**Hand-over after the customer visit: pocket monocular, 8x20**

The customer sells outdoor goods and company gifts. He wants a one-eye telescope that lives in a jacket pocket and is used with one hand, by walkers, concert-goers and museum visitors. Plan on 50,000 a year. We must land it at 12 euros or less, packed.

**What the user gets**
- 8x power through a clear 20 mm front lens; the class name fixes both.
- An upright picture, level to within 1 degree.
- A field of at least 5 degrees.
- Sharp from the far distance down to 2.5 m, in no more than three turns of the focus. It must hold its setting against the brow.
- Short-sighted users take their glasses off, so allow for 6 dioptres.

**Size and mass**
- At most 90 x 55 x 40 mm at any focus setting, without strap.
- At most 60 g.

**Treatment**
- Pockets and bags: 100 N sideways on the front end, and 50 N sideways on anything else that stands out from the body.
- A full twist of the fingers, 0.5 Nm, against either end of the focus.
- A fall of 1 m onto a wooden floor.
- -10 to 50 °C. Pocket dust must stay out. No water rating is asked for.

**Fits with**
- The customer's wrist strap hooks into a loop of 1.2 mm braided cord, which we tie on.
- Gift buyers want their name on the body, so leave a place for a label.

It touches the face, so nothing hard or sharp at the eye.

## Design

## What the brief fixes

8x with a 20 mm lens gives a 2.5 mm exit pupil. The hard part is an upright picture inside 90 mm for 12 euros. The worst loads are 100 N at the front end, 0.5 Nm at the focus stops and the fall. I take the fall as 1000 g, to be tested.

## Getting an upright picture into 90 mm

| Option | At the brief's limits | Verdict |
|---|---|---|
| Negative eye lens, no erector | 78 mm long, but with the eye 10 mm behind it the field is 20 / (8 x 78 + 64 x 10) rad = 0.9 degrees | fails 5 degrees |
| Relay lenses | 40 mm objective, 4 x 10 mm relay and 5 mm eyepiece just fit; the eye must almost touch the glass | loses |
| Roof prism | straight and slim, but the roof edge must be true to seconds of arc | loses on price |
| Two Porro prisms | plain 90 degree prisms; the eyepiece stands beside the barrel | chosen |

The objective has a focal length of 89 mm and the eyepiece 11.1 mm: 89 / 11.1 = 8.0. A 60 mm objective would shorten the body, but it needs a 7.5 mm eyepiece and brings the eye closer in step.

Each prism shifts the beam 16.5 mm. The barrel's boss (radius 8.65) and the neighbouring cap's recess (half-width 7.86 at its drafted mouth) need about 16.5 between them. The base must span 16.5 plus the 12.3 mm light hole, so it is 29 mm long. The crossed shifts put the eyepiece 16.5 x √2 = 23.3 mm from the barrel's axis.

## One plate between two prisms

A closed housing would need die-cast walls of about 1.5 mm round both prisms. Instead, one plate 7.8 mm thick carries everything, with a prism on each face under a cap of 0.5 mm sheet. Both prism seats are then cut in one piece, and both prisms can be reached for checking.

The plate is about 4.2 cm³: 11 g in aluminium, 28 g in zinc. Plastic is lighter and cheaper, but it creeps under screws and pads that press all the time. Aluminium it is.

Each pocket is 0.05 mm wider than its prism. The prism is pressed to one flank, checked on a collimator and cemented. In the fall it pulls with 2.8 cm³ x 3.1 g/cm³ x 1000 g = 85 N. Its two straight sides alone give 2 x 16 x 2.1 = 67 mm² of cement, so 1.3 MPa. A rubber pad, squeezed from 3 to 2.3 mm under the cap, also presses on the ridge. The reflecting faces keep about 2 mm of air.

## A focus that stays put

Moving the objective would need a sliding thread outside a 21 mm lens and a fatter barrel. I move the eyepiece.

- **Travel:** 4.4 mm from far focus to the outer stop gives 89² / 4.4 + 89 mm = 1.9 m. Another 1.3 mm inward serves short sight.
- **Thread:** two starts, 2 mm lead, so 2.2 turns. A single start of the same pitch would take 4.4.
- **Holding:** the lead angle is atan(2 / (π x 12.55)) = 2.9 degrees. Friction of 0.1 holds up to 5.7 degrees.
- **Stops:** inward, the cell meets the floor of its port; outward, its collar meets a lip in the tube. The cell therefore enters the tube from the plate side and cannot be screwed out.
- **Material:** the cell is aluminium, hard anodised 0.02 mm thick because bare aluminium running on aluminium galls. Brass would run without that coat, but it weighs 8 g against 2.5 g and would bring the whole to about 63 g, 3 g over the limit.

## A barrel that clears its neighbour

A straight 24 mm barrel would run into the front cap, whose wall stands 9.2 mm from the barrel's axis. So the barrel has a 16 mm neck and a cone. The side load gives 100 N x 38.7 mm = 3.9 Nm. The spigot is weakest where its thread ends, 1 mm below the shoulder: 14.4 mm across the root with a 13.2 mm bore (86 mm³), so 100 N x 39.7 mm gives 46 MPa. Steps behind the lens, grooves in the mouth and a black inside catch glare.

## Pieces and how they are made

| Piece | Material | Process | What it asks of the shape |
|---|---|---|---|
| Body plate | aluminium A380 | die-cast; pockets, holes and ports machined; painted black | 1.5 degree draft, one parting plane |
| Prism caps (2) | aluminium 5052-H32 | drawn from sheet, trimmed | rounded edges, ears cut from the flange |
| Cap clips (4) | stainless steel 304 | progressive die | one bend |
| Prism pads (2) | EPDM, 40 Shore A | die-cut sheet | one thickness |
| Barrel, eyepiece tube | aluminium 6061-T6 | turned, polished, anodised | thread reliefs |
| Lens cell | aluminium 6061-T6 | turned, hard anodised black | lens seats open to the ends, threads cut with room for the coat |
| Three retaining rings | aluminium 6061-T6 | turned from tube, anodised black | key slots |
| Focus ring | aluminium 6063-T6 | sawn from ribbed extrusion, turned, drilled | ribs of one section |
| Eyecup | EPDM | compression-moulded | an undercut that strips |

The price aim settles several of these. Casting leaves only the fits to machine. The ribs come free with the extrusion. One M15 x 0.5 thread serves both ports.

**Bought:** prisms, lenses, M1.6 cap screws and set screws, cord and ferrule.

## Order of assembly

1. Fit the lenses and rings in the cell, and screw the cell into the tube.
2. Screw the tube into the bare plate, while a collet can still close round it.
3. Seat, check and cement the prisms.
4. Fit the caps with their pads, then clips and screws.
5. Load the objective into the barrel; screw the barrel in.
6. With the cell at its inner stop, push the focus ring home. Three cone-point screws find a V groove in the cell and lift the ring 0.3 mm clear, so the stop's thrust never passes through them.
7. Stretch the eyecup over the ring, which hides the screws. Tie the cord through its 2.6 mm eye.

## Check against the brief

| Target | Verdict |
|---|---|
| 8x, 20 mm clear | met: 8.0; lens seat and ring both open 20 mm |
| Level within 1 degree | met: the nominal pocket play, 0.05 / 16 mm = 0.18 degrees a prism, could turn the picture 0.7, and tolerances add to that; so each prism is pressed to one flank, placed within 0.02 mm (0.02 / 16 mm = 0.07 degrees a prism, 0.3 in the picture), and checked on the collimator |
| Field 5 degrees | met: 8.6 mm stop / 89 mm = 5.5 degrees |
| 2.5 m, three turns | met: 1.9 m, 2.2 turns |
| Holds its setting | met by the sum: 2.9 against 5.7 degrees; the hard coat's friction in grease to be tested |
| 6 dioptres | met: 1.3 x 1000 / 11.1² = 10.6 |
| 90 x 55 x 40 mm | met: 78.3 x 45.7 x 34.1 at the outer stop |
| 60 g | met: about 57.5 g (glass 23, aluminium 32.5, rest 2) |
| 100 N on the front end | met in the spigot, 46 MPa where 6061-T6 yields at about 275, and in the plate thread, about 12 MPa where A380 yields at about 160; denting of the thin rim to be tested |
| 50 N elsewhere | to be tested: the caps' ears are estimated to start yielding at about this load, so they must be made wider or the sheet thicker before release; the eyepiece meets it, with 50 N x 29 mm / 86 mm³ = 17 MPa in its spigot |
| 0.5 Nm at the stops | to be tested: the set screws need 88 N of grip from about 470 N of clamping, which is little margin: it takes a friction of 0.19, about all that steel on a hard coat gives; if they slip, the cell needs a drilled dimple for each point |
| 1 m fall | to be tested |
| -10 to 50 °C | lens and prism play exceed the shrinkage (0.01 mm on the objective); cement and grease to be tested |
| Dust | to be tested; flanges and shoulders close the body, without gaskets |
| Cord, label, soft at the eye | met: cord eye, sunk label field on the plate's edge, rubber 1.1 mm proud of the metal |
| 12 euros | not costed; Porro prisms, the casting, drawn caps and the extrusion serve it, but pieces, assembly, packing and freight must be priced at 50,000 a year before release |

**What the aluminium cell asks**

The cell's hard coat costs more than blackening brass, and its wear, its hold against the brow and the set screws' grip on it have to be tested.

**Weak spots I accept**
- Eye relief is only about 8 mm, so people who keep their glasses on lose part of the field.
- The edge of the field gets an estimated 58% of the light.
- Nothing nearer than 1.9 m comes sharp, so an insect at 1 m is out of reach.

design.py (build123d, millimetres) builds the pieces and their assembly, and ends with product, the parts list, where each made piece names the folder of its shop programs. Its other words: bodies: what moves as one, the first standing still; joins: how the copies of a body hold; joints: a tree, each at 0 in the pose drawn; stops: copies that meet at the end of a range; cables: drawn only; order: each copy with the way it comes from, and how far; show: about six seconds of the product at work; stands: false if it is held, hung or bolted down; yearly: how many are made in a year; spec: the ratings, loads, sizes and flows of such a product; lead: screwed in along its way; tolerances: datums, sizes and fits that matter, by piece.

FILE: design.py
"""Pocket monocular 8x20 with two outside Porro prisms."""
import math

from build123d import *


# Light path: three holes in an L. The plate's front face is z = 0, and +z points at the scene.
SHIFT = 16.5  # each prism moves the beam sideways by this much
HALF = SHIFT / math.sqrt(2)
FRONT_PORT, MIDDLE, REAR_PORT = (-HALF, 0), (0, HALF), (HALF, 0)
LIGHT_HOLES = {FRONT_PORT: 12.3, MIDDLE: 11, REAR_PORT: 10}
FINE, FINEST = 0.5, 0.35  # pitch of the port and objective threads, and of those in the lens cell
THREAD_PLAY = 0.04  # turned threads are cut this much under or over their basic diameters, and are 6g and 6H once coated

# Body plate
PLATE_T, LOBE_R, WAIST_R, EDGE_R, DRAFT = 7.8, 10.4, 10, 0.6, 1.5
PARTING = EDGE_R - PLATE_T
WAIST_Y = -math.sqrt((LOBE_R + WAIST_R) ** 2 - HALF**2)
BOSS_D, FRONT_BOSS_H, REAR_BOSS_H, BOSS_R = 17.3, 1.3, 2.5, 0.5
PORT_D, PORT_FLOOR, PORT_RUN_OUT = 15, 3.8, 0.8  # M15 x 0.5
PORT_MOUTH_D, PORT_MOUTH_L = 15.1, 1.2  # takes the run-out of a spigot's thread
RECESS_DEPTH, CAP_PLAY, SEAT_DRAFT = 0.7, 0.2, 5  # cast seat of a cap's flange
POCKET_DEPTH, POCKET_END_PLAY, PRISM_PLAY = 2.8, 0.2, 0.05  # the pocket's inner flank is the datum that squares the prism
MARK_D, MARK_DEPTH, MARK_OUT = 3, 0.2, 7.4  # ejector mark
LABEL_L, LABEL_PAST, LABEL_DEPTH = 19.5, 4.3, 0.15  # sunk field for a label, on the edge
EYE_Y, EYE_D, EYE_HOLE, EYE_T = -8.2, 5.6, 2.6, 2.6  # eye for the cord
SCREW_D, SCREW_PITCH, SCREW_L, HEAD_D, HEAD_H = 1.6, 0.35, 3, 2.4, 0.5
TAP_DRILL, TAP_DEPTH, DRILL_DEPTH = 1.25, 2.9, 3.5  # under the cap's seat
NOTCH_L, NOTCH_OUT, NOTCH_R = 3.9, 2.4, 0.3  # a notch takes an ear of the cap and its clip
SLOT_W, SLOT_OUT, SLOT_DEPTH = 1.5, 2.3, 1.5  # for the inner clip's leg

# Prism, pad, cap and clip
PRISM_L, PRISM_W, PRISM_H, PRISM_END, PRISM_GROOVE = 29, 13, 14, 0.5, 1  # n 1.569, width ground to h8
PAD_L, PAD_W, PAD_T = 10, 3, 3  # 40 Shore A, squeezed to 2.3 between cap and prism (about 13 N)
CAP_L, CAP_W, CAP_H, CAP_RIDGE, CAP_END = 31.8, 14.6, 14, 3.2, 1
CAP_T = 0.5
CAP_R = 1.2
FLANGE_W, FLANGE_R = 0.4, 0.3  # lies on the floor of the recess all round, and shuts dust out
EAR_OUT, EAR_SLOT, EAR_R = 1.2, 1.8, 0.3  # two forked ears of the flange, clamped under the clips
CLIP_W, CLIP_T, CLIP_R, CLIP_HOLE = 3.5, 0.3, 0.3, 1.7
CLIP_TONGUE, CLIP_BACK, CLIP_LEG = 1.2, 1.7, 1.1
SCREW_OUT = 8.7
INNER_CLIP_X = 2.2  # keeps the front and rear screws apart

# Barrel, from its shoulder
BARREL_D, BARREL_L, NECK_D, NECK_L, CONE_END = 24, 38.7, 16, 5.7, 22.1
BARREL_SPIGOT, THROAT_D, NECK_BORE = 3.5, 12.6, 14.7  # the bore clears the objective's whole cone of light
BAFFLE_COUNT, BAFFLE_PITCH = 7, 1.5  # steps against glare, behind the objective
APERTURE = 20
LENS_SEAT, LENS_PLAY = 27.7, 0.1
MOUTH_THREAD, MOUTH_D, THREAD_END = 22, 22.1, 34.2  # M22 x 0.5
GLARE_COUNT, GLARE_PITCH, GLARE_DEPTH = 6, 0.65, 0.15
GROOVE_W = 0.4  # glare grooves and seam line as wide as the thinnest blade
RELIEF_W, RUN_OUT, BREAK = 1, 1, 0.2  # thread reliefs, run-outs and broken edges
OBJECTIVE_RING_L = 3
KEY_SLOT_W, KEY_SLOT_DEPTH = 1, 0.4

# Glass: objective of f 89 and Kellner eyepiece of f 11.1, for 8x and a field of 5.5 degrees; radii are positive where the face bulges
OBJECTIVE_D, OBJECTIVE_CROWN_T, OBJECTIVE_FLINT_T = 21, 3.6, 1.4  # n 1.517 and 1.673
OBJECTIVE_FRONT_R, OBJECTIVE_CEMENT_R, OBJECTIVE_BACK_R = 48, 42, 160  # corrected together with the prisms and the eyepiece
OCULAR_D, FIELD_T, FIELD_R, STOP_GAP, LENS_GAP = 10, 2, 17, 3.2, 7  # n 1.517
EYE_CROWN_T, EYE_FLINT_T, EYE_FRONT_R, EYE_CEMENT_R, EYE_BACK_R = 3.2, 0.8, 12, 9, 25  # n 1.691 and 1.755

# Eyepiece tube, from its shoulder
TUBE_D, TUBE_L, TUBE_SEAM, SEAM_DEPTH = 16, 5.2, 2.3, 0.1
NOSE_D, NOSE_L = 14.8, 7  # stays under the ring's skirt at every setting
FOCUS_D, FOCUS_PITCH, FOCUS_STARTS = 13, 1, 2  # trapezoidal helicoid in damping grease, self-locking at 2.9 degrees
FOCUS_DEPTH, FOCUS_ROOT, FOCUS_ANGLE, FOCUS_PLAY = 0.45, 0.38, 30, 0.1  # 0.03 of play between the flanks
FOCUS_LEAD, NUT_D = FOCUS_PITCH * FOCUS_STARTS, FOCUS_D + FOCUS_PLAY
TUBE_SPIGOT, GUIDE_D, LIP_T, LIP_RELIEF = 4.7, 12, 4, 1.5  # the lip guides the cell and stops its collar
FOCUS_IN, FOCUS_OUT, RING_GAP = 0.8, 4.9, 1.1  # travel each way; far focus lies 0.5 out, and 2 m at the outer stop

# Lens cell, from its inner end, which stops on the floor of the port
CELL_D, CELL_MOUTH, CELL_BORE, FIELD_AT = 11.95, 10.6, 9.3, 12.8
RETAINER_D, RETAINER_BORE, RETAINER_L = 10.5, 8.8, 2.1  # M10.5 x 0.35
STOP_D, STOP_RING_L = 8.6, 3.8  # the field lens's ring is the field stop
VEE_W = 1.2  # groove for the set screws' points, in the thick wall between the lenses

# Focus ring, from the end of its skirt, and eyecup, from its base
SKIRT_D, SKIRT_L, RIB_ROOT_D, RIB_D, RIB_L, RIB_COUNT = 16.8, 3.2, 17.5, 18.3, 6, 60
SKIRT_BORE, HUB_D, HUB_L, BEAD_D, BEAD_L = 15, 16.5, 4, 17.3, 1
SET_SCREW_COUNT, SET_SCREW_L, SET_SCREW_TIP, SET_SCREW_KEY = 3, 2.5, 0.4, 0.7  # tightened to 0.05 Nm
SET_SCREW_UP, CONE_POINT = 1, 120
CUP_BASE_D, CUP_WAIST_D, CUP_RIM_D, CUP_L, CUP_WAIST_AT, CUP_RIM_T = 19.1, 18.8, 19.6, 7.6, 3, 0.9
CUP_HOLE, CUP_WEB, CUP_GRIP = 12.2, 1.5, 0.5

# Cord loop that a wrist strap hooks into
CORD_D, FERRULE_D, FERRULE_L, FERRULE_BORE = 1.2, 3, 6, 2.4


def sag(radius, d):
    """Height of a spherical face over the circle d."""
    return radius - math.copysign(math.sqrt(radius**2 - d**2 / 4), radius)


def point_length(d, angle):
    """Length of a cone of that full angle, from its apex to the diameter d."""
    return d / 2 / math.tan(math.radians(angle / 2))


def minor(d, pitch):
    """Bore for an inside thread."""
    return d - pitch


OBJECTIVE_AT = LENS_SEAT - sag(OBJECTIVE_BACK_R, APERTURE)
OBJECTIVE_RING_AT = OBJECTIVE_AT + OBJECTIVE_FLINT_T + OBJECTIVE_CROWN_T - sag(OBJECTIVE_FRONT_R, APERTURE)
FIELD_SEAT = FIELD_AT + FIELD_T - sag(FIELD_R, CELL_BORE)
EYE_LENS_AT = FIELD_AT + FIELD_T + LENS_GAP
EYE_SEAT = EYE_LENS_AT + sag(EYE_FRONT_R, CELL_BORE)
RETAINER_AT = EYE_LENS_AT + EYE_CROWN_T + EYE_FLINT_T - sag(EYE_BACK_R, RETAINER_BORE)
CELL_AT, CELL_L = FOCUS_IN - REAR_BOSS_H - PORT_FLOOR, RETAINER_AT + RETAINER_L
NOSE_END = TUBE_L + NOSE_L
LIP_AT = NOSE_END - LIP_T
COLLAR_L = LIP_AT - FOCUS_OUT - CELL_AT
RING_AT, HUB_AT = TUBE_L + RING_GAP, SKIRT_L + RIB_L
RING_L = HUB_AT + HUB_L + BEAD_L

# The rear of the plate is its front turned over
FRONT, REAR = Location(), Pos(0, 0, -PLATE_T) * Rot(0, 180, 0)
BOSSES = [(FRONT, FRONT_BOSS_H), (REAR, REAR_BOSS_H)]
SEAT = Pos(HALF / 2, HALF / 2) * Rot(0, 0, -45)
POCKET, POCKET_L, POCKET_W = SEAT * Pos(0, PRISM_PLAY / 2), PRISM_L + POCKET_END_PLAY, PRISM_W + PRISM_PLAY
CLIP_PLACES = [Pos(0, SCREW_OUT), Pos(INNER_CLIP_X, -SCREW_OUT) * Rot(0, 0, 180)]
SET_SCREW_PLACES = [Rot(0, 0, 360 * k / SET_SCREW_COUNT) * Pos(0, 0, HUB_AT + SET_SCREW_UP) * Rot(0, 90, 0) for k in range(SET_SCREW_COUNT)]
VEE_AT, VEE_D = RING_AT - CELL_AT + HUB_AT + SET_SCREW_UP, CELL_D - 2 * point_length(VEE_W, CONE_POINT)
POINT_L = point_length(SCREW_D - SET_SCREW_TIP, CONE_POINT)
SET_SCREW_AT = VEE_D / 2 + point_length(SET_SCREW_TIP, CONE_POINT) + SET_SCREW_L


def turned(outline):
    """A round piece from its (diameter, z) corners."""
    with BuildPart() as piece:
        with BuildSketch(Plane.XZ):
            Polygon(*[(d / 2, z) for d, z in outline], align=None)
        revolve(axis=Axis.Z)
    return piece.part


def plate_outline():
    with BuildSketch() as outline:
        with Locations(SEAT, Pos(-HALF / 2, HALF / 2) * Rot(0, 0, 45)):
            SlotCenterToCenter(SHIFT, 2 * LOBE_R)
        Polygon(FRONT_PORT, (0, WAIST_Y), REAR_PORT, align=None)
        with Locations((0, WAIST_Y)):
            Circle(WAIST_R, mode=Mode.SUBTRACT)
    return outline.sketch


def plate_blank(stock=0):
    """The outside of the plate as it is cast, with stock on the two bosses."""
    outline = plate_outline()
    with BuildPart() as core:  # what stays under the label field
        with BuildSketch(Plane.XY.offset(PARTING)):
            add(outline)
            offset(amount=-LABEL_DEPTH)
        extrude(amount=PLATE_T, taper=DRAFT, both=True)
    with BuildPart() as field:
        with BuildSketch(Plane(SEAT)):
            with Locations((-SHIFT / 2 - LOBE_R, LABEL_PAST - LABEL_L / 2)):
                Rectangle(LOBE_R, LABEL_L)
        extrude(amount=-PLATE_T)
        add(core.part, mode=Mode.SUBTRACT)
    with BuildPart() as plate:
        extrude(Pos(0, 0, PARTING) * outline, -PARTING, taper=DRAFT)
        fillet(plate.edges().group_by(Axis.Z)[-1], EDGE_R)
        extrude(Pos(0, 0, PARTING) * outline, -EDGE_R)
        fillet(plate.edges().group_by(Axis.Z)[0], EDGE_R - LABEL_DEPTH)
        add(field.part, mode=Mode.SUBTRACT)
        for side, height in BOSSES:
            with BuildSketch(Plane(side)):
                with Locations(FRONT_PORT):
                    Circle(BOSS_D / 2)
            extrude(amount=height + stock, taper=2 * DRAFT)
            fillet(plate.edges(Select.LAST).group_by(Axis(side))[0], BOSS_R)
        with BuildSketch(Plane.XY.offset(PARTING)):
            with Locations((0, EYE_Y + EYE_D / 2)):
                SlotCenterToCenter(EYE_D, EYE_D, rotation=90)
        extrude(amount=EYE_T, taper=2 * DRAFT)
        with BuildSketch(Plane.XY.offset(PARTING)):
            with Locations((0, EYE_Y)):
                Circle(EYE_HOLE / 2)
        extrude(amount=EYE_T, taper=-3 * DRAFT, mode=Mode.SUBTRACT)
        with Locations(SEAT * Pos(-SHIFT / 2 - MARK_OUT, -SHIFT / 2)):
            Hole(MARK_D / 2, MARK_DEPTH)
    return plate.part


def cap_seat():
    """The room that the die leaves for a cap's flange, its ears and clips, and the inner clip's leg."""
    floor, rise = Plane.XY.offset(-RECESS_DEPTH), RECESS_DEPTH + 2 * REAR_BOSS_H
    with BuildPart() as seat:
        with BuildSketch(floor):
            SlotOverall(CAP_L + 2 * FLANGE_W + CAP_PLAY, CAP_W + 2 * FLANGE_W + CAP_PLAY)
        extrude(amount=rise, taper=-SEAT_DRAFT)
        with BuildSketch(floor):
            with Locations(*CLIP_PLACES):
                RectangleRounded(NOTCH_L, 2 * NOTCH_OUT, NOTCH_R)
        extrude(amount=RECESS_DEPTH + BOSS_R, taper=-SEAT_DRAFT)
        with BuildSketch(Plane.XY.offset(-SLOT_DEPTH)):
            with Locations(CLIP_PLACES[1] * Pos(0, SLOT_OUT)):
                RectangleRounded(NOTCH_L, SLOT_W, NOTCH_R)
        extrude(amount=SLOT_DEPTH + BOSS_R, taper=-SEAT_DRAFT)
    return seat.part


def make_body_plate():
    with BuildPart() as plate:
        add(plate_blank())
        for side, height in BOSSES:
            add(side * SEAT * cap_seat(), mode=Mode.SUBTRACT)
            with BuildSketch(Plane(side * POCKET)):
                SlotOverall(POCKET_L, POCKET_W)
            extrude(amount=-POCKET_DEPTH, mode=Mode.SUBTRACT)
            with Locations(*[side * SEAT * place * Pos(0, 0, -RECESS_DEPTH) for place in CLIP_PLACES]):
                CounterBoreHole(TAP_DRILL / 2, SCREW_D / 2, TAP_DEPTH, DRILL_DEPTH)
            with Locations(side * Pos(*FRONT_PORT, height)):
                depth = height + PORT_FLOOR
                CounterBoreHole(minor(PORT_D, FINE) / 2, PORT_D / 2, depth - PORT_RUN_OUT, depth)
                Hole(PORT_MOUTH_D / 2, PORT_MOUTH_L)
        for centre, d in LIGHT_HOLES.items():
            with Locations(centre):
                Hole(d / 2)
    return plate.part


def cap_form(inset=0, size=2 * CAP_L):
    """The solid that lies inset under the cap's skin: a tent on a square slab."""
    slope = math.atan2(CAP_H - CAP_END, (CAP_L - CAP_RIDGE) / 2)
    base, top, ridge = CAP_T - RECESS_DEPTH - inset, CAP_H - inset, CAP_RIDGE / 2 - inset * math.tan(slope / 2)
    foot = ridge + (top - base) / math.tan(slope)
    with BuildPart() as form:
        with BuildSketch(Plane.XY.offset(base)):
            SlotOverall(CAP_L - 2 * inset, CAP_W - 2 * inset)
        extrude(amount=CAP_H - base)
        with BuildSketch(Plane.XZ):
            Polygon((-foot, base), (foot, base), (ridge, top), (-ridge, top), align=None)
        extrude(amount=CAP_W, both=True, mode=Mode.INTERSECT)
        fillet([edge for edge in form.edges() if edge.bounding_box().min.Z > 0], CAP_R - inset)
        with Locations((0, 0, base)):
            Box(size, size, CAP_H, align=(Align.CENTER, Align.CENTER, Align.MAX))
        fillet(form.faces().filter_by(Axis.Z).sort_by(Axis.Z)[1].inner_wires()[0].edges(), FLANGE_R + inset)
    return form.part


def make_prism_cap():
    with BuildPart() as cap:
        add(cap_form())
        add(cap_form(CAP_T), mode=Mode.SUBTRACT)
        with BuildSketch(Plane.XY.offset(-RECESS_DEPTH)) as trim:  # the flange as it is trimmed
            SlotOverall(CAP_L + 2 * FLANGE_W, CAP_W + 2 * FLANGE_W)
            with Locations(*[place * Pos(0, -EAR_OUT) for place in CLIP_PLACES]):
                Rectangle(CLIP_W, 4 * EAR_OUT)
            fillet(trim.vertices().filter_by_position(Axis.X, -2 * CLIP_W, 2 * CLIP_W), EAR_R)
            with Locations(*[place * Pos(0, EAR_OUT) for place in CLIP_PLACES]):
                SlotCenterToCenter(2 * EAR_OUT, EAR_SLOT, rotation=90, mode=Mode.SUBTRACT)
        extrude(amount=2 * CAP_H, both=True, mode=Mode.INTERSECT)
    return cap.part


def make_cap_clip():
    with BuildPart() as clip:
        with BuildSketch(Plane.YZ) as section:
            with Locations((-CLIP_TONGUE, -CLIP_LEG)):
                Rectangle(CLIP_TONGUE + CLIP_BACK + CLIP_T, CLIP_LEG + CLIP_T, align=Align.MIN)
                Rectangle(CLIP_TONGUE + CLIP_BACK, CLIP_LEG, align=Align.MIN, mode=Mode.SUBTRACT)
            for corner, radius in (((CLIP_BACK, 0), CLIP_R), ((CLIP_BACK + CLIP_T, CLIP_T), CLIP_R + CLIP_T)):
                fillet(section.vertices().sort_by_distance(corner)[0], radius)
        extrude(amount=CLIP_W / 2, both=True)
        Hole(CLIP_HOLE / 2)
    return clip.part


def make_prism_pad():
    with BuildPart() as pad:
        with BuildSketch():
            RectangleRounded(PAD_W, PAD_L, PAD_W / 4)
        extrude(amount=PAD_T)
    return pad.part


def spigot(length, d=PORT_D):
    """The M15 x 0.5 end that screws into the plate, up to its shoulder."""
    return [(d - 4 * BREAK, -length), (d, 2 * BREAK - length), (d, 0)]


def groove(d, z, depth):
    """A fine groove from z upward in the diameter d; a negative depth sinks it into an outer face."""
    return [(d, z), (d + 2 * depth, z), (d + 2 * depth, z + GROOVE_W), (d, z + GROOVE_W)]


GLARE_GROOVES = [THREAD_END + GLARE_PITCH * (k + 1) - GROOVE_W for k in range(GLARE_COUNT)]
MOUTH_RELIEF = OBJECTIVE_RING_AT - 1.2 * RELIEF_W
BAFFLE_RISE = (APERTURE - NECK_BORE) * BAFFLE_PITCH / (CONE_END - NECK_L)
BAFFLES = [(APERTURE - BAFFLE_RISE * (k + j), CONE_END - BAFFLE_PITCH * (k + 1)) for k in range(BAFFLE_COUNT) for j in (0, 1)]
OBJECTIVE_BORE = [(minor(MOUTH_THREAD, FINE), MOUTH_RELIEF), (OBJECTIVE_D + LENS_PLAY, MOUTH_RELIEF - 2 * BREAK), (OBJECTIVE_D + LENS_PLAY, LENS_SEAT),
                  (APERTURE, LENS_SEAT), *BAFFLES, (NECK_BORE, NECK_L), (THROAT_D, -BARREL_SPIGOT)]  # lead-in, seat, steps and throat


def make_barrel():
    outside = [*spigot(BARREL_SPIGOT), (NECK_D, 0), (NECK_D, NECK_L), (BARREL_D, CONE_END), (BARREL_D, BARREL_L - BREAK), (BARREL_D - 2 * BREAK, BARREL_L)]
    mouth = [(MOUTH_D, MOUTH_RELIEF), (MOUTH_D, MOUTH_RELIEF + RELIEF_W), (MOUTH_THREAD, MOUTH_RELIEF + RELIEF_W),
             (MOUTH_THREAD, THREAD_END), (MOUTH_D, THREAD_END), *[p for z in GLARE_GROOVES for p in groove(MOUTH_D, z, GLARE_DEPTH)],
             (MOUTH_D, BARREL_L - 2 * BREAK), (MOUTH_D + 4 * BREAK, BARREL_L)]
    return turned(outside + mouth[::-1] + OBJECTIVE_BORE)


# The retaining rings' bores, from the face that meets the lens
OBJECTIVE_RING_BORE = [(APERTURE, 0), (APERTURE, OBJECTIVE_RING_L)]
EYE_RING_BORE = [(RETAINER_BORE, 0), (RETAINER_BORE, RETAINER_L)]
STOP_RING_BORE = [(CELL_BORE, 0), (STOP_D, STOP_GAP), (STOP_D, STOP_RING_L)]


def threaded_ring(d, bore):
    """A retaining ring with two slots for the key."""
    length = bore[-1][1]
    with BuildPart() as ring:
        add(turned([(d - 2 * BREAK, 0), (d, BREAK), (d, length), *bore[::-1]]))
        with Locations((0, 0, length)):
            Box(2 * d, KEY_SLOT_W, 2 * KEY_SLOT_DEPTH, mode=Mode.SUBTRACT)
    return ring.part


def make_objective_ring():
    return threaded_ring(MOUTH_THREAD, OBJECTIVE_RING_BORE)


def make_eye_lens_ring():
    return threaded_ring(RETAINER_D, EYE_RING_BORE)


def make_field_stop_ring():
    return threaded_ring(RETAINER_D, STOP_RING_BORE)


def helicoid(crest, root, start, end):
    """The grooves of the focus thread, turn by turn; one of them passes the x axis at z = start."""
    rise = 1.2 * (crest - root) / 2
    half = FOCUS_ROOT / 2 + abs(rise) * math.tan(math.radians(FOCUS_ANGLE / 2))
    with BuildPart() as turn:
        with BuildLine() as path:
            Helix(FOCUS_LEAD, FOCUS_LEAD, root / 2)
        with BuildSketch(Plane.XZ):
            Polygon((root / 2, -FOCUS_ROOT / 2), (root / 2 + rise, -half), (root / 2 + rise, half), (root / 2, FOCUS_ROOT / 2), align=None)
        sweep(path=path.line, is_frenet=True)
    return [Pos(0, 0, start + k * FOCUS_PITCH) * turn.part for k in range(-FOCUS_STARTS - 1, math.ceil((end - start) / FOCUS_PITCH) + 1)]


NOSE = [(TUBE_D, TUBE_L - BREAK), (TUBE_D - 2 * BREAK, TUBE_L), (NOSE_D, TUBE_L), (NOSE_D, NOSE_END - BREAK), (NOSE_D - 2 * BREAK, NOSE_END)]
NUT_MOUTH = [(NUT_D + FOCUS_PLAY, -TUBE_SPIGOT), (NUT_D - 2 * FOCUS_DEPTH, FOCUS_DEPTH - TUBE_SPIGOT)]  # lead-in of the focus thread


def make_eyepiece_tube():
    end, core, relief = LIP_AT - LIP_RELIEF, NUT_D - 2 * FOCUS_DEPTH, NUT_D + FOCUS_PLAY
    outside = [*spigot(TUBE_SPIGOT), (TUBE_D, 0), *groove(TUBE_D, TUBE_SEAM, -SEAM_DEPTH), *NOSE]
    with BuildPart() as nut:
        add(turned([*NUT_MOUTH, (core, end), (relief, end)]))
        for turn in helicoid(core, NUT_D, CELL_AT - FOCUS_PITCH / 2, end):
            add(turn, mode=Mode.SUBTRACT)
    with BuildPart() as tube:
        add(turned([*outside, (GUIDE_D, NOSE_END), (GUIDE_D, LIP_AT), (relief, LIP_AT), (relief, -TUBE_SPIGOT)]))
        add(nut.part)
    return tube.part

FIELD_THREAD, EYE_THREAD = (FIELD_AT - STOP_RING_L, FIELD_AT + FINEST), (RETAINER_AT - 2 * FINEST, CELL_L)

VEE = [(CELL_D, VEE_AT - VEE_W / 2), (VEE_D, VEE_AT), (CELL_D, VEE_AT + VEE_W / 2)]


def make_lens_cell():
    seat = OCULAR_D + LENS_PLAY
    outside = [(FOCUS_D - 2 * BREAK, 0), (FOCUS_D, BREAK), (FOCUS_D, COLLAR_L - BREAK), (FOCUS_D - 2 * BREAK, COLLAR_L), (CELL_D, COLLAR_L), *VEE,
               (CELL_D, CELL_L - 2 * BREAK), (CELL_D - 2 * BREAK, CELL_L)]
    inside = [(CELL_MOUTH, 0), (CELL_MOUTH, FIELD_THREAD[0]), *[(RETAINER_D, z) for z in FIELD_THREAD], (seat, FIELD_THREAD[1]), (seat, FIELD_SEAT), (CELL_BORE, FIELD_SEAT),
              (CELL_BORE, EYE_SEAT), (seat, EYE_SEAT), (seat, EYE_THREAD[0]), *[(RETAINER_D, z) for z in EYE_THREAD]]
    with BuildPart() as cell:
        add(turned(outside + inside[::-1]))
        for turn in helicoid(FOCUS_D, FOCUS_D - 2 * FOCUS_DEPTH, 0, COLLAR_L):
            add(turn, mode=Mode.SUBTRACT)
    return cell.part


RIBS = [Vector((RIB_D, RIB_ROOT_D)[k % 2] / 2, 0).rotate(Axis.Z, 180 * k / RIB_COUNT) for k in range(2 * RIB_COUNT)]
SKIRT = [(SKIRT_D - 4 * BREAK, 0), (SKIRT_D, 2 * BREAK), (RIB_ROOT_D - BREAK, SKIRT_L), (RIB_D + BREAK, SKIRT_L + 3 * BREAK)]  # and the bevel of the ribs' ends


def make_focus_ring():
    bead = HUB_AT + HUB_L
    with BuildPart() as ring:
        with BuildSketch():
            Polygon(*RIBS, align=None)
        extrude(amount=RING_L)
        add(turned([(GUIDE_D, NOSE_L), (SKIRT_BORE, NOSE_L), (SKIRT_BORE, 0), *SKIRT, (RIB_D + BREAK, HUB_AT), (HUB_D, HUB_AT), (HUB_D, bead),
                    (BEAD_D, bead), (BEAD_D, RING_L - 2 * BREAK), (HUB_D, RING_L), (GUIDE_D, RING_L)]), mode=Mode.INTERSECT)
        with Locations(*[place * Pos(0, 0, HUB_D / 2) for place in SET_SCREW_PLACES]):
            Hole(SCREW_D / 2, SET_SCREW_L)
    return ring.part


def make_eyecup():
    hub, bead, top = (HUB_D - CUP_GRIP) / 2, BEAD_D / 2, HUB_L + BEAD_L
    with BuildPart() as cup:
        with BuildSketch(Plane.XZ) as section:
            with BuildLine():
                skin = ThreePointArc((CUP_BASE_D / 2, 0), (CUP_WAIST_D / 2, CUP_WAIST_AT), (CUP_RIM_D / 2, CUP_L))
                Polyline(skin @ 1, (CUP_RIM_D / 2 - CUP_RIM_T, CUP_L), (bead - CUP_RIM_T, top + CUP_WEB), (CUP_HOLE / 2, top + CUP_WEB), (CUP_HOLE / 2, top),
                         (bead, top), (bead, HUB_L), (hub, HUB_L), (hub, 0), skin @ 0)
            make_face()
            fillet(section.vertices().group_by(Axis.Y)[-1], CUP_RIM_T / 3)
        revolve(axis=Axis.Z)
    return cup.part


def make_lens(d, thick, low_r, top_r):
    """A lens that stands with its lower vertex on the origin; a radius of 0 is a flat face."""
    with BuildPart() as lens:
        with BuildSketch(Plane.XZ):
            with BuildLine():
                low, top = [TangentArc((0, z), (d / 2, z + way * sag(r, d)), tangent=(1, 0)) if r else Line((0, z), (d / 2, z))
                            for z, r, way in ((0, low_r, 1), (thick, top_r, -1))]
                Line(low @ 0, top @ 0)
                Line(low @ 1, top @ 1)
            make_face()
        revolve(axis=Axis.Z)
    return lens.part


def make_prism():
    roof = PRISM_L / 2 + PRISM_END - PRISM_H
    with BuildPart() as prism:
        with BuildSketch(Plane.XZ):
            Polygon((-PRISM_L / 2, 0), (PRISM_L / 2, 0), (PRISM_L / 2, PRISM_END), (roof, PRISM_H), (-roof, PRISM_H), (-PRISM_L / 2, PRISM_END), align=None)
        extrude(amount=PRISM_W / 2, both=True)
        with BuildSketch():
            SlotOverall(PRISM_L, PRISM_W)
        extrude(amount=PRISM_H, mode=Mode.INTERSECT)
        Box(PRISM_GROOVE, PRISM_W, 2 * PRISM_GROOVE, mode=Mode.SUBTRACT)  # stops ghost images
    return prism.part


def make_cap_screw():
    with BuildPart() as screw:
        add(turned([(0, -SCREW_L), (TAP_DRILL, -SCREW_L), (SCREW_D, BREAK - SCREW_L), (SCREW_D, 0), (HEAD_D, 0), (HEAD_D, HEAD_H), (0, HEAD_H)]))
        fillet(screw.edges().group_by(Axis.Z)[-1], HEAD_H / 3)
        for turn in (45, -45):  # cross recess
            with BuildSketch(Plane.XZ.rotated((0, 0, turn))):
                Polygon((-SCREW_D / 2, HEAD_H), (0, HEAD_H - SCREW_D / 2), (SCREW_D / 2, HEAD_H), align=None)
            extrude(amount=BREAK, both=True, mode=Mode.SUBTRACT)
    return screw.part


def make_set_screw():
    with BuildPart() as screw:
        add(turned([(0, -SET_SCREW_L), (SET_SCREW_TIP, -SET_SCREW_L), (SCREW_D, POINT_L - SET_SCREW_L), (SCREW_D, 0), (0, 0)]))
        with BuildSketch():
            RegularPolygon(SET_SCREW_KEY / 2, 6, major_radius=False)
        extrude(amount=-SET_SCREW_KEY, mode=Mode.SUBTRACT)
    return screw.part


def make_cord_ferrule():
    with BuildPart() as ferrule:
        Cylinder(FERRULE_D / 2, FERRULE_L)
        fillet(ferrule.edges().group_by(Axis.Z)[-1], FERRULE_D / 3)
        with Locations(Rot(180, 0, 0) * Pos(0, 0, FERRULE_L / 2)):
            Hole(FERRULE_BORE / 2, FERRULE_L - CORD_D)
    return ferrule.part


PLATE = Pos(0, 0, BARREL_D / 2) * Rot(90, 0, 0)
SEATS = [PLATE * side * SEAT for side in (FRONT, REAR)]
CLIPS = [seat * place * Pos(0, 0, CAP_T - RECESS_DEPTH) for seat in SEATS for place in CLIP_PLACES]
BARREL, TUBE = [PLATE * side * Pos(*FRONT_PORT, height) for side, height in BOSSES]
CELL, RING = TUBE * Pos(0, 0, CELL_AT), TUBE * Pos(0, 0, RING_AT)
FERRULE = Location(Plane((11.2, -4.7, 3.8), z_dir=(1, 0, 0.3)))
CORD_LOOP = [([11.2, -4.2, 4.15], [-1, 0, -0.3]), ([4.5, -3.8, 2.6], [-1, 0.2, 0]), ([1.4, -2.6, 3.2], [-0.5, 0.7, 0.3]),  # out of the ferrule
             ([0.3, 4, 3.5], [0, 1, 0]), ([0.3, 7.3, 3.5], [0, 1, 0]), ([1.5, 8.3, 2.4], [1, 0, -1]), ([2.6, 6.5, 1.3], [0, -1, 0]),  # through the eye and round it
             ([1.7, -2.8, 1.9], [0.2, -1, 0]), ([4.7, -5, 2.4], [1, -0.1, 0.2]), ([11.2, -5.2, 3.45], [1, 0, 0.3])]  # and back

if __name__ == "__main__":
    prism, pad, cap, clip = make_prism(), make_prism_pad(), make_prism_cap(), make_cap_clip()
    cap_screw, set_screw = make_cap_screw(), make_set_screw()
    assembly = Compound(children=[
        PLATE * make_body_plate(),  # Body plate
        *[seat * Pos(0, 0, -POCKET_DEPTH) * prism for seat in SEATS],  # Prism
        *[seat * Pos(0, 0, CAP_H - CAP_T - PAD_T) * pad for seat in SEATS],  # Prism pad
        *[seat * cap for seat in SEATS],  # Prism cap
        *[place * clip for place in CLIPS],  # Cap clip
        *[place * Pos(0, 0, CLIP_T) * cap_screw for place in CLIPS],  # Cap screw
        BARREL * make_barrel(),  # Barrel
        BARREL * Pos(0, 0, OBJECTIVE_AT) * make_lens(OBJECTIVE_D, OBJECTIVE_FLINT_T, OBJECTIVE_BACK_R, -OBJECTIVE_CEMENT_R),  # Objective flint
        BARREL * Pos(0, 0, OBJECTIVE_AT + OBJECTIVE_FLINT_T) * make_lens(OBJECTIVE_D, OBJECTIVE_CROWN_T, OBJECTIVE_CEMENT_R, OBJECTIVE_FRONT_R),  # Objective crown
        BARREL * Pos(0, 0, OBJECTIVE_RING_AT) * Rot(0, 0, -20) * make_objective_ring(),  # Objective ring
        TUBE * make_eyepiece_tube(),  # Eyepiece tube
        CELL * make_lens_cell(),  # Lens cell
        CELL * Pos(0, 0, FIELD_AT) * make_lens(OCULAR_D, FIELD_T, 0, FIELD_R),  # Field lens
        CELL * Pos(0, 0, FIELD_AT) * Rot(180, 0, 0) * make_field_stop_ring(),  # Field stop ring
        CELL * Pos(0, 0, EYE_LENS_AT) * make_lens(OCULAR_D, EYE_CROWN_T, EYE_FRONT_R, EYE_CEMENT_R),  # Eye lens crown
        CELL * Pos(0, 0, EYE_LENS_AT + EYE_CROWN_T) * make_lens(OCULAR_D, EYE_FLINT_T, -EYE_CEMENT_R, EYE_BACK_R),  # Eye lens flint
        CELL * Pos(0, 0, RETAINER_AT) * make_eye_lens_ring(),  # Eye lens ring
        RING * make_focus_ring(),  # Focus ring
        *[RING * place * Pos(0, 0, SET_SCREW_AT) * set_screw for place in SET_SCREW_PLACES],  # Set screw
        RING * Pos(0, 0, HUB_AT) * make_eyecup(),  # Eyecup
        FERRULE * make_cord_ferrule(),  # Cord ferrule
    ])


def thread(male, d, pitch, start, end, place=Location()):
    return {"male": male, "d": d, "pitch": pitch, "from": (place * Pos(0, 0, start)).position, "to": (place * Pos(0, 0, end)).position}


def way(place):
    return Plane(place).z_dir


def put(copies, direction, travel):
    return {"put": copies, "from": direction, "travel": travel}


def clip_steps(k):
    return [put([f"{piece}-{k + 1}"], way(CLIPS[k]), 20) for piece in ("Cap clip", "Cap screw")]


FORWARD, BACK = way(BARREL), way(TUBE)
OBJECTIVE = "achromatic doublet 21 mm, f 89 mm, amber coated"
EYE_LENS = "achromatic doublet 10 mm, f 13 mm, coated"
GLASS = {"material": "glass", "finish": "clear glass"}
EYEPIECE = ["Lens cell-1", "Field lens-1", "Field stop ring-1", "Eye lens crown-1", "Eye lens flint-1", "Eye lens ring-1", "Focus ring-1",
            "Set screw-1", "Set screw-2", "Set screw-3", "Eyecup-1"]
TURN_IN, TURN_OUT = -360 * FOCUS_IN / FOCUS_LEAD, 360 * FOCUS_OUT / FOCUS_LEAD

product = {
    "name": "Pocket monocular 8x20",
    "yearly": 50000,
    "pieces": {
        "Body plate": {"folder": "body_plate", "material": "aluminium A380", "finish": "black paint",
                       "threads": [thread(False, PORT_D, FINE, height - PORT_MOUTH_L, PORT_RUN_OUT - PORT_FLOOR, side * Pos(*FRONT_PORT)) for side, height in BOSSES]},
        "Prism cap": {"folder": "prism_cap", "material": "aluminium 5052-H32", "finish": "satin aluminium"},
        "Cap clip": {"folder": "cap_clip", "material": "stainless steel 304", "finish": "stainless steel"},
        "Prism pad": {"folder": "prism_pad", "material": "rubber EPDM", "finish": "black rubber"},
        "Barrel": {"folder": "barrel", "material": "aluminium 6061-T6", "finish": "polished aluminium", "inside": "black paint",
                   "threads": [thread(True, PORT_D, FINE, -BARREL_SPIGOT, -RUN_OUT), thread(False, MOUTH_THREAD, FINE, MOUTH_RELIEF + RELIEF_W, THREAD_END)]},
        "Objective ring": {"folder": "objective_ring", "material": "aluminium 6061-T6", "finish": "black anodised",
                           "threads": [thread(True, MOUTH_THREAD, FINE, 0, OBJECTIVE_RING_L)]},
        "Eyepiece tube": {"folder": "eyepiece_tube", "material": "aluminium 6061-T6", "finish": "polished aluminium",
                          "threads": [thread(True, PORT_D, FINE, -TUBE_SPIGOT, -RUN_OUT)]},
        "Lens cell": {"folder": "lens_cell", "material": "aluminium 6061-T6", "finish": "black anodised",  # hard anodised 0.02 thick, against galling in the tube
                      "threads": [thread(False, RETAINER_D, FINEST, *ends) for ends in (FIELD_THREAD, EYE_THREAD)]},
        "Field stop ring": {"folder": "field_stop_ring", "material": "aluminium 6061-T6", "finish": "black anodised",
                            "threads": [thread(True, RETAINER_D, FINEST, 0, STOP_RING_L)]},
        "Eye lens ring": {"folder": "eye_lens_ring", "material": "aluminium 6061-T6", "finish": "black anodised",
                          "threads": [thread(True, RETAINER_D, FINEST, 0, RETAINER_L)]},
        "Focus ring": {"folder": "focus_ring", "material": "aluminium 6063-T6", "finish": "polished aluminium"},
        "Eyecup": {"folder": "eyecup", "material": "rubber EPDM", "finish": "black rubber"},
        "Prism": {"bought": "Porro prism 29 x 13, barium crown glass", **GLASS},
        "Objective flint": {"bought": OBJECTIVE, **GLASS},
        "Objective crown": {"bought": OBJECTIVE, "material": "glass", "finish": "#d0a818 glass"},
        "Field lens": {"bought": "singlet lens 10 mm, plano-convex, f 33 mm", **GLASS},
        "Eye lens crown": {"bought": EYE_LENS, **GLASS},
        "Eye lens flint": {"bought": EYE_LENS, **GLASS},
        "Cap screw": {"bought": "precision pan head screw M1.6 x 3, JCIS 10-70 no. 0 type 1, with thread lock", "material": "steel", "finish": "nickel",
                      "threads": [thread(True, SCREW_D, SCREW_PITCH, 0, -SCREW_L)]},
        "Set screw": {"bought": "cone point set screw ISO 4027 M1.6 x 2.5, with thread lock", "material": "steel", "finish": "blackened steel",
                      "threads": [thread(True, SCREW_D, SCREW_PITCH, 0, POINT_L - SET_SCREW_L)]},
        "Cord ferrule": {"bought": "ferrule of a braided cord loop", "material": "PP", "finish": "black plastic"},
    },
    "bodies": {"body": ["Body plate-1"], "eyepiece": EYEPIECE},
    "joins": [["Prism-1", "Body plate-1", "glue"], ["Prism-2", "Body plate-1", "glue"],  # pressed to the datum flank; elastic UV cement wicks round the pocket
              ["Prism pad-1", "Prism cap-1", "glue"], ["Prism pad-2", "Prism cap-2", "glue"],  # a drop of cyanoacrylate
              ["Eyepiece tube-1", "Body plate-1", "glue"], ["Barrel-1", "Body plate-1", "glue"],  # both are screwed in with thread lock
              ["Objective ring-1", "Barrel-1", "glue"], ["Field stop ring-1", "Lens cell-1", "glue"], ["Eye lens ring-1", "Lens cell-1", "glue"],  # locked with a dab of lacquer
              ["Eyecup-1", "Focus ring-1", "snap"]],
    "joints": [{"name": "focus", "type": "screw", "on": "body", "moves": "eyepiece", "at": TUBE.position, "axis": BACK,
                "pitch": FOCUS_LEAD, "range": [TURN_IN, TURN_OUT]}],
    "stops": [{"joint": "focus", "at": TURN_IN, "between": ["Lens cell-1", "Body plate-1"]},
              {"joint": "focus", "at": TURN_OUT, "between": ["Lens cell-1", "Eyepiece tube-1"]}],
    "cables": [{"d": CORD_D, "finish": "black fabric", "through": [["body", point, heading] for point, heading in CORD_LOOP]}],
    "order": [
        {"put": ["Body plate-1"]},
        {"group": "ocular", "steps": [{"put": ["Lens cell-1"]}, put(["Field lens-1"], FORWARD, 20), put(["Field stop ring-1"], FORWARD, 20),
                                      put(["Eye lens crown-1", "Eye lens flint-1"], BACK, 15), put(["Eye lens ring-1"], BACK, 10),
                                      put(["Eyepiece tube-1"], BACK, 35) | {"lead": FOCUS_LEAD, "at": TUBE.position}]},
        put(["@ocular"], BACK, 25),  # while a collet can still close round the tube
        put(["Prism-1"], FORWARD, 20), put(["Prism-2"], BACK, 30),  # checked for lean on a collimator before the cement is cured
        {"group": "front cap", "steps": [{"put": ["Prism cap-1"]}, put(["Prism pad-1"], BACK, 20)]}, put(["@front cap"], FORWARD, 20),
        {"group": "rear cap", "steps": [{"put": ["Prism cap-2"]}, put(["Prism pad-2"], FORWARD, 20)]}, put(["@rear cap"], BACK, 30),
        *[step for k in range(len(CLIPS)) for step in clip_steps(k)],
        {"group": "objective", "steps": [{"put": ["Barrel-1"]}, put(["Objective flint-1", "Objective crown-1"], FORWARD, 20), put(["Objective ring-1"], FORWARD, 15)]},
        put(["@objective"], FORWARD, 25),
        put(["Focus ring-1"], BACK, 20),  # pushed home with the cell at its inner stop; the screws' points find the groove and lift it 0.3 clear
        *[put([f"Set screw-{k + 1}"], way(RING * place), 8) for k, place in enumerate(SET_SCREW_PLACES)],
        put(["Eyecup-1"], BACK, 10),
        {"put": ["Cord ferrule-1"], "from": [0, -1, -1], "travel": 20},
    ],
    "show": [{"move": {"focus": TURN_OUT}, "seconds": 2.5}, {"move": {"focus": TURN_IN}, "seconds": 2.5}, {"move": {"focus": 0}, "seconds": 1}],
    "stands": False,
    "tolerances": {"Body plate": {"features": [{"at": (side * POCKET * Pos(0, flank * POCKET_W / 2, -POCKET_DEPTH / 2)).position, "place": 0.02}
                                               for side in (FRONT, REAR) for flank in (-1, 1)]},
                   "Eyepiece tube": {"features": [{"at": [0, 0, LIP_AT + LIP_T / 2], "d": GUIDE_D, "size": "H7"}]}},
    "spec": {"size": [None, 73, None], "grams": 52, "celsius": [-10, 50],
             "loads": [{"joint": "focus", "newton_metres": 0.5},  # a full twist of the fingers against a stop
                       {"on": "Barrel-1", "newtons": 100, "way": [0, 0, -1], "at": (BARREL * Pos(0, BARREL_D / 2, BARREL_L)).position},
                       {"on": "Prism cap-1", "newtons": 50, "way": -Plane(SEATS[0]).y_dir, "at": (SEATS[0] * Pos(0, CAP_W / 2, CAP_H - CAP_R)).position}]},
}
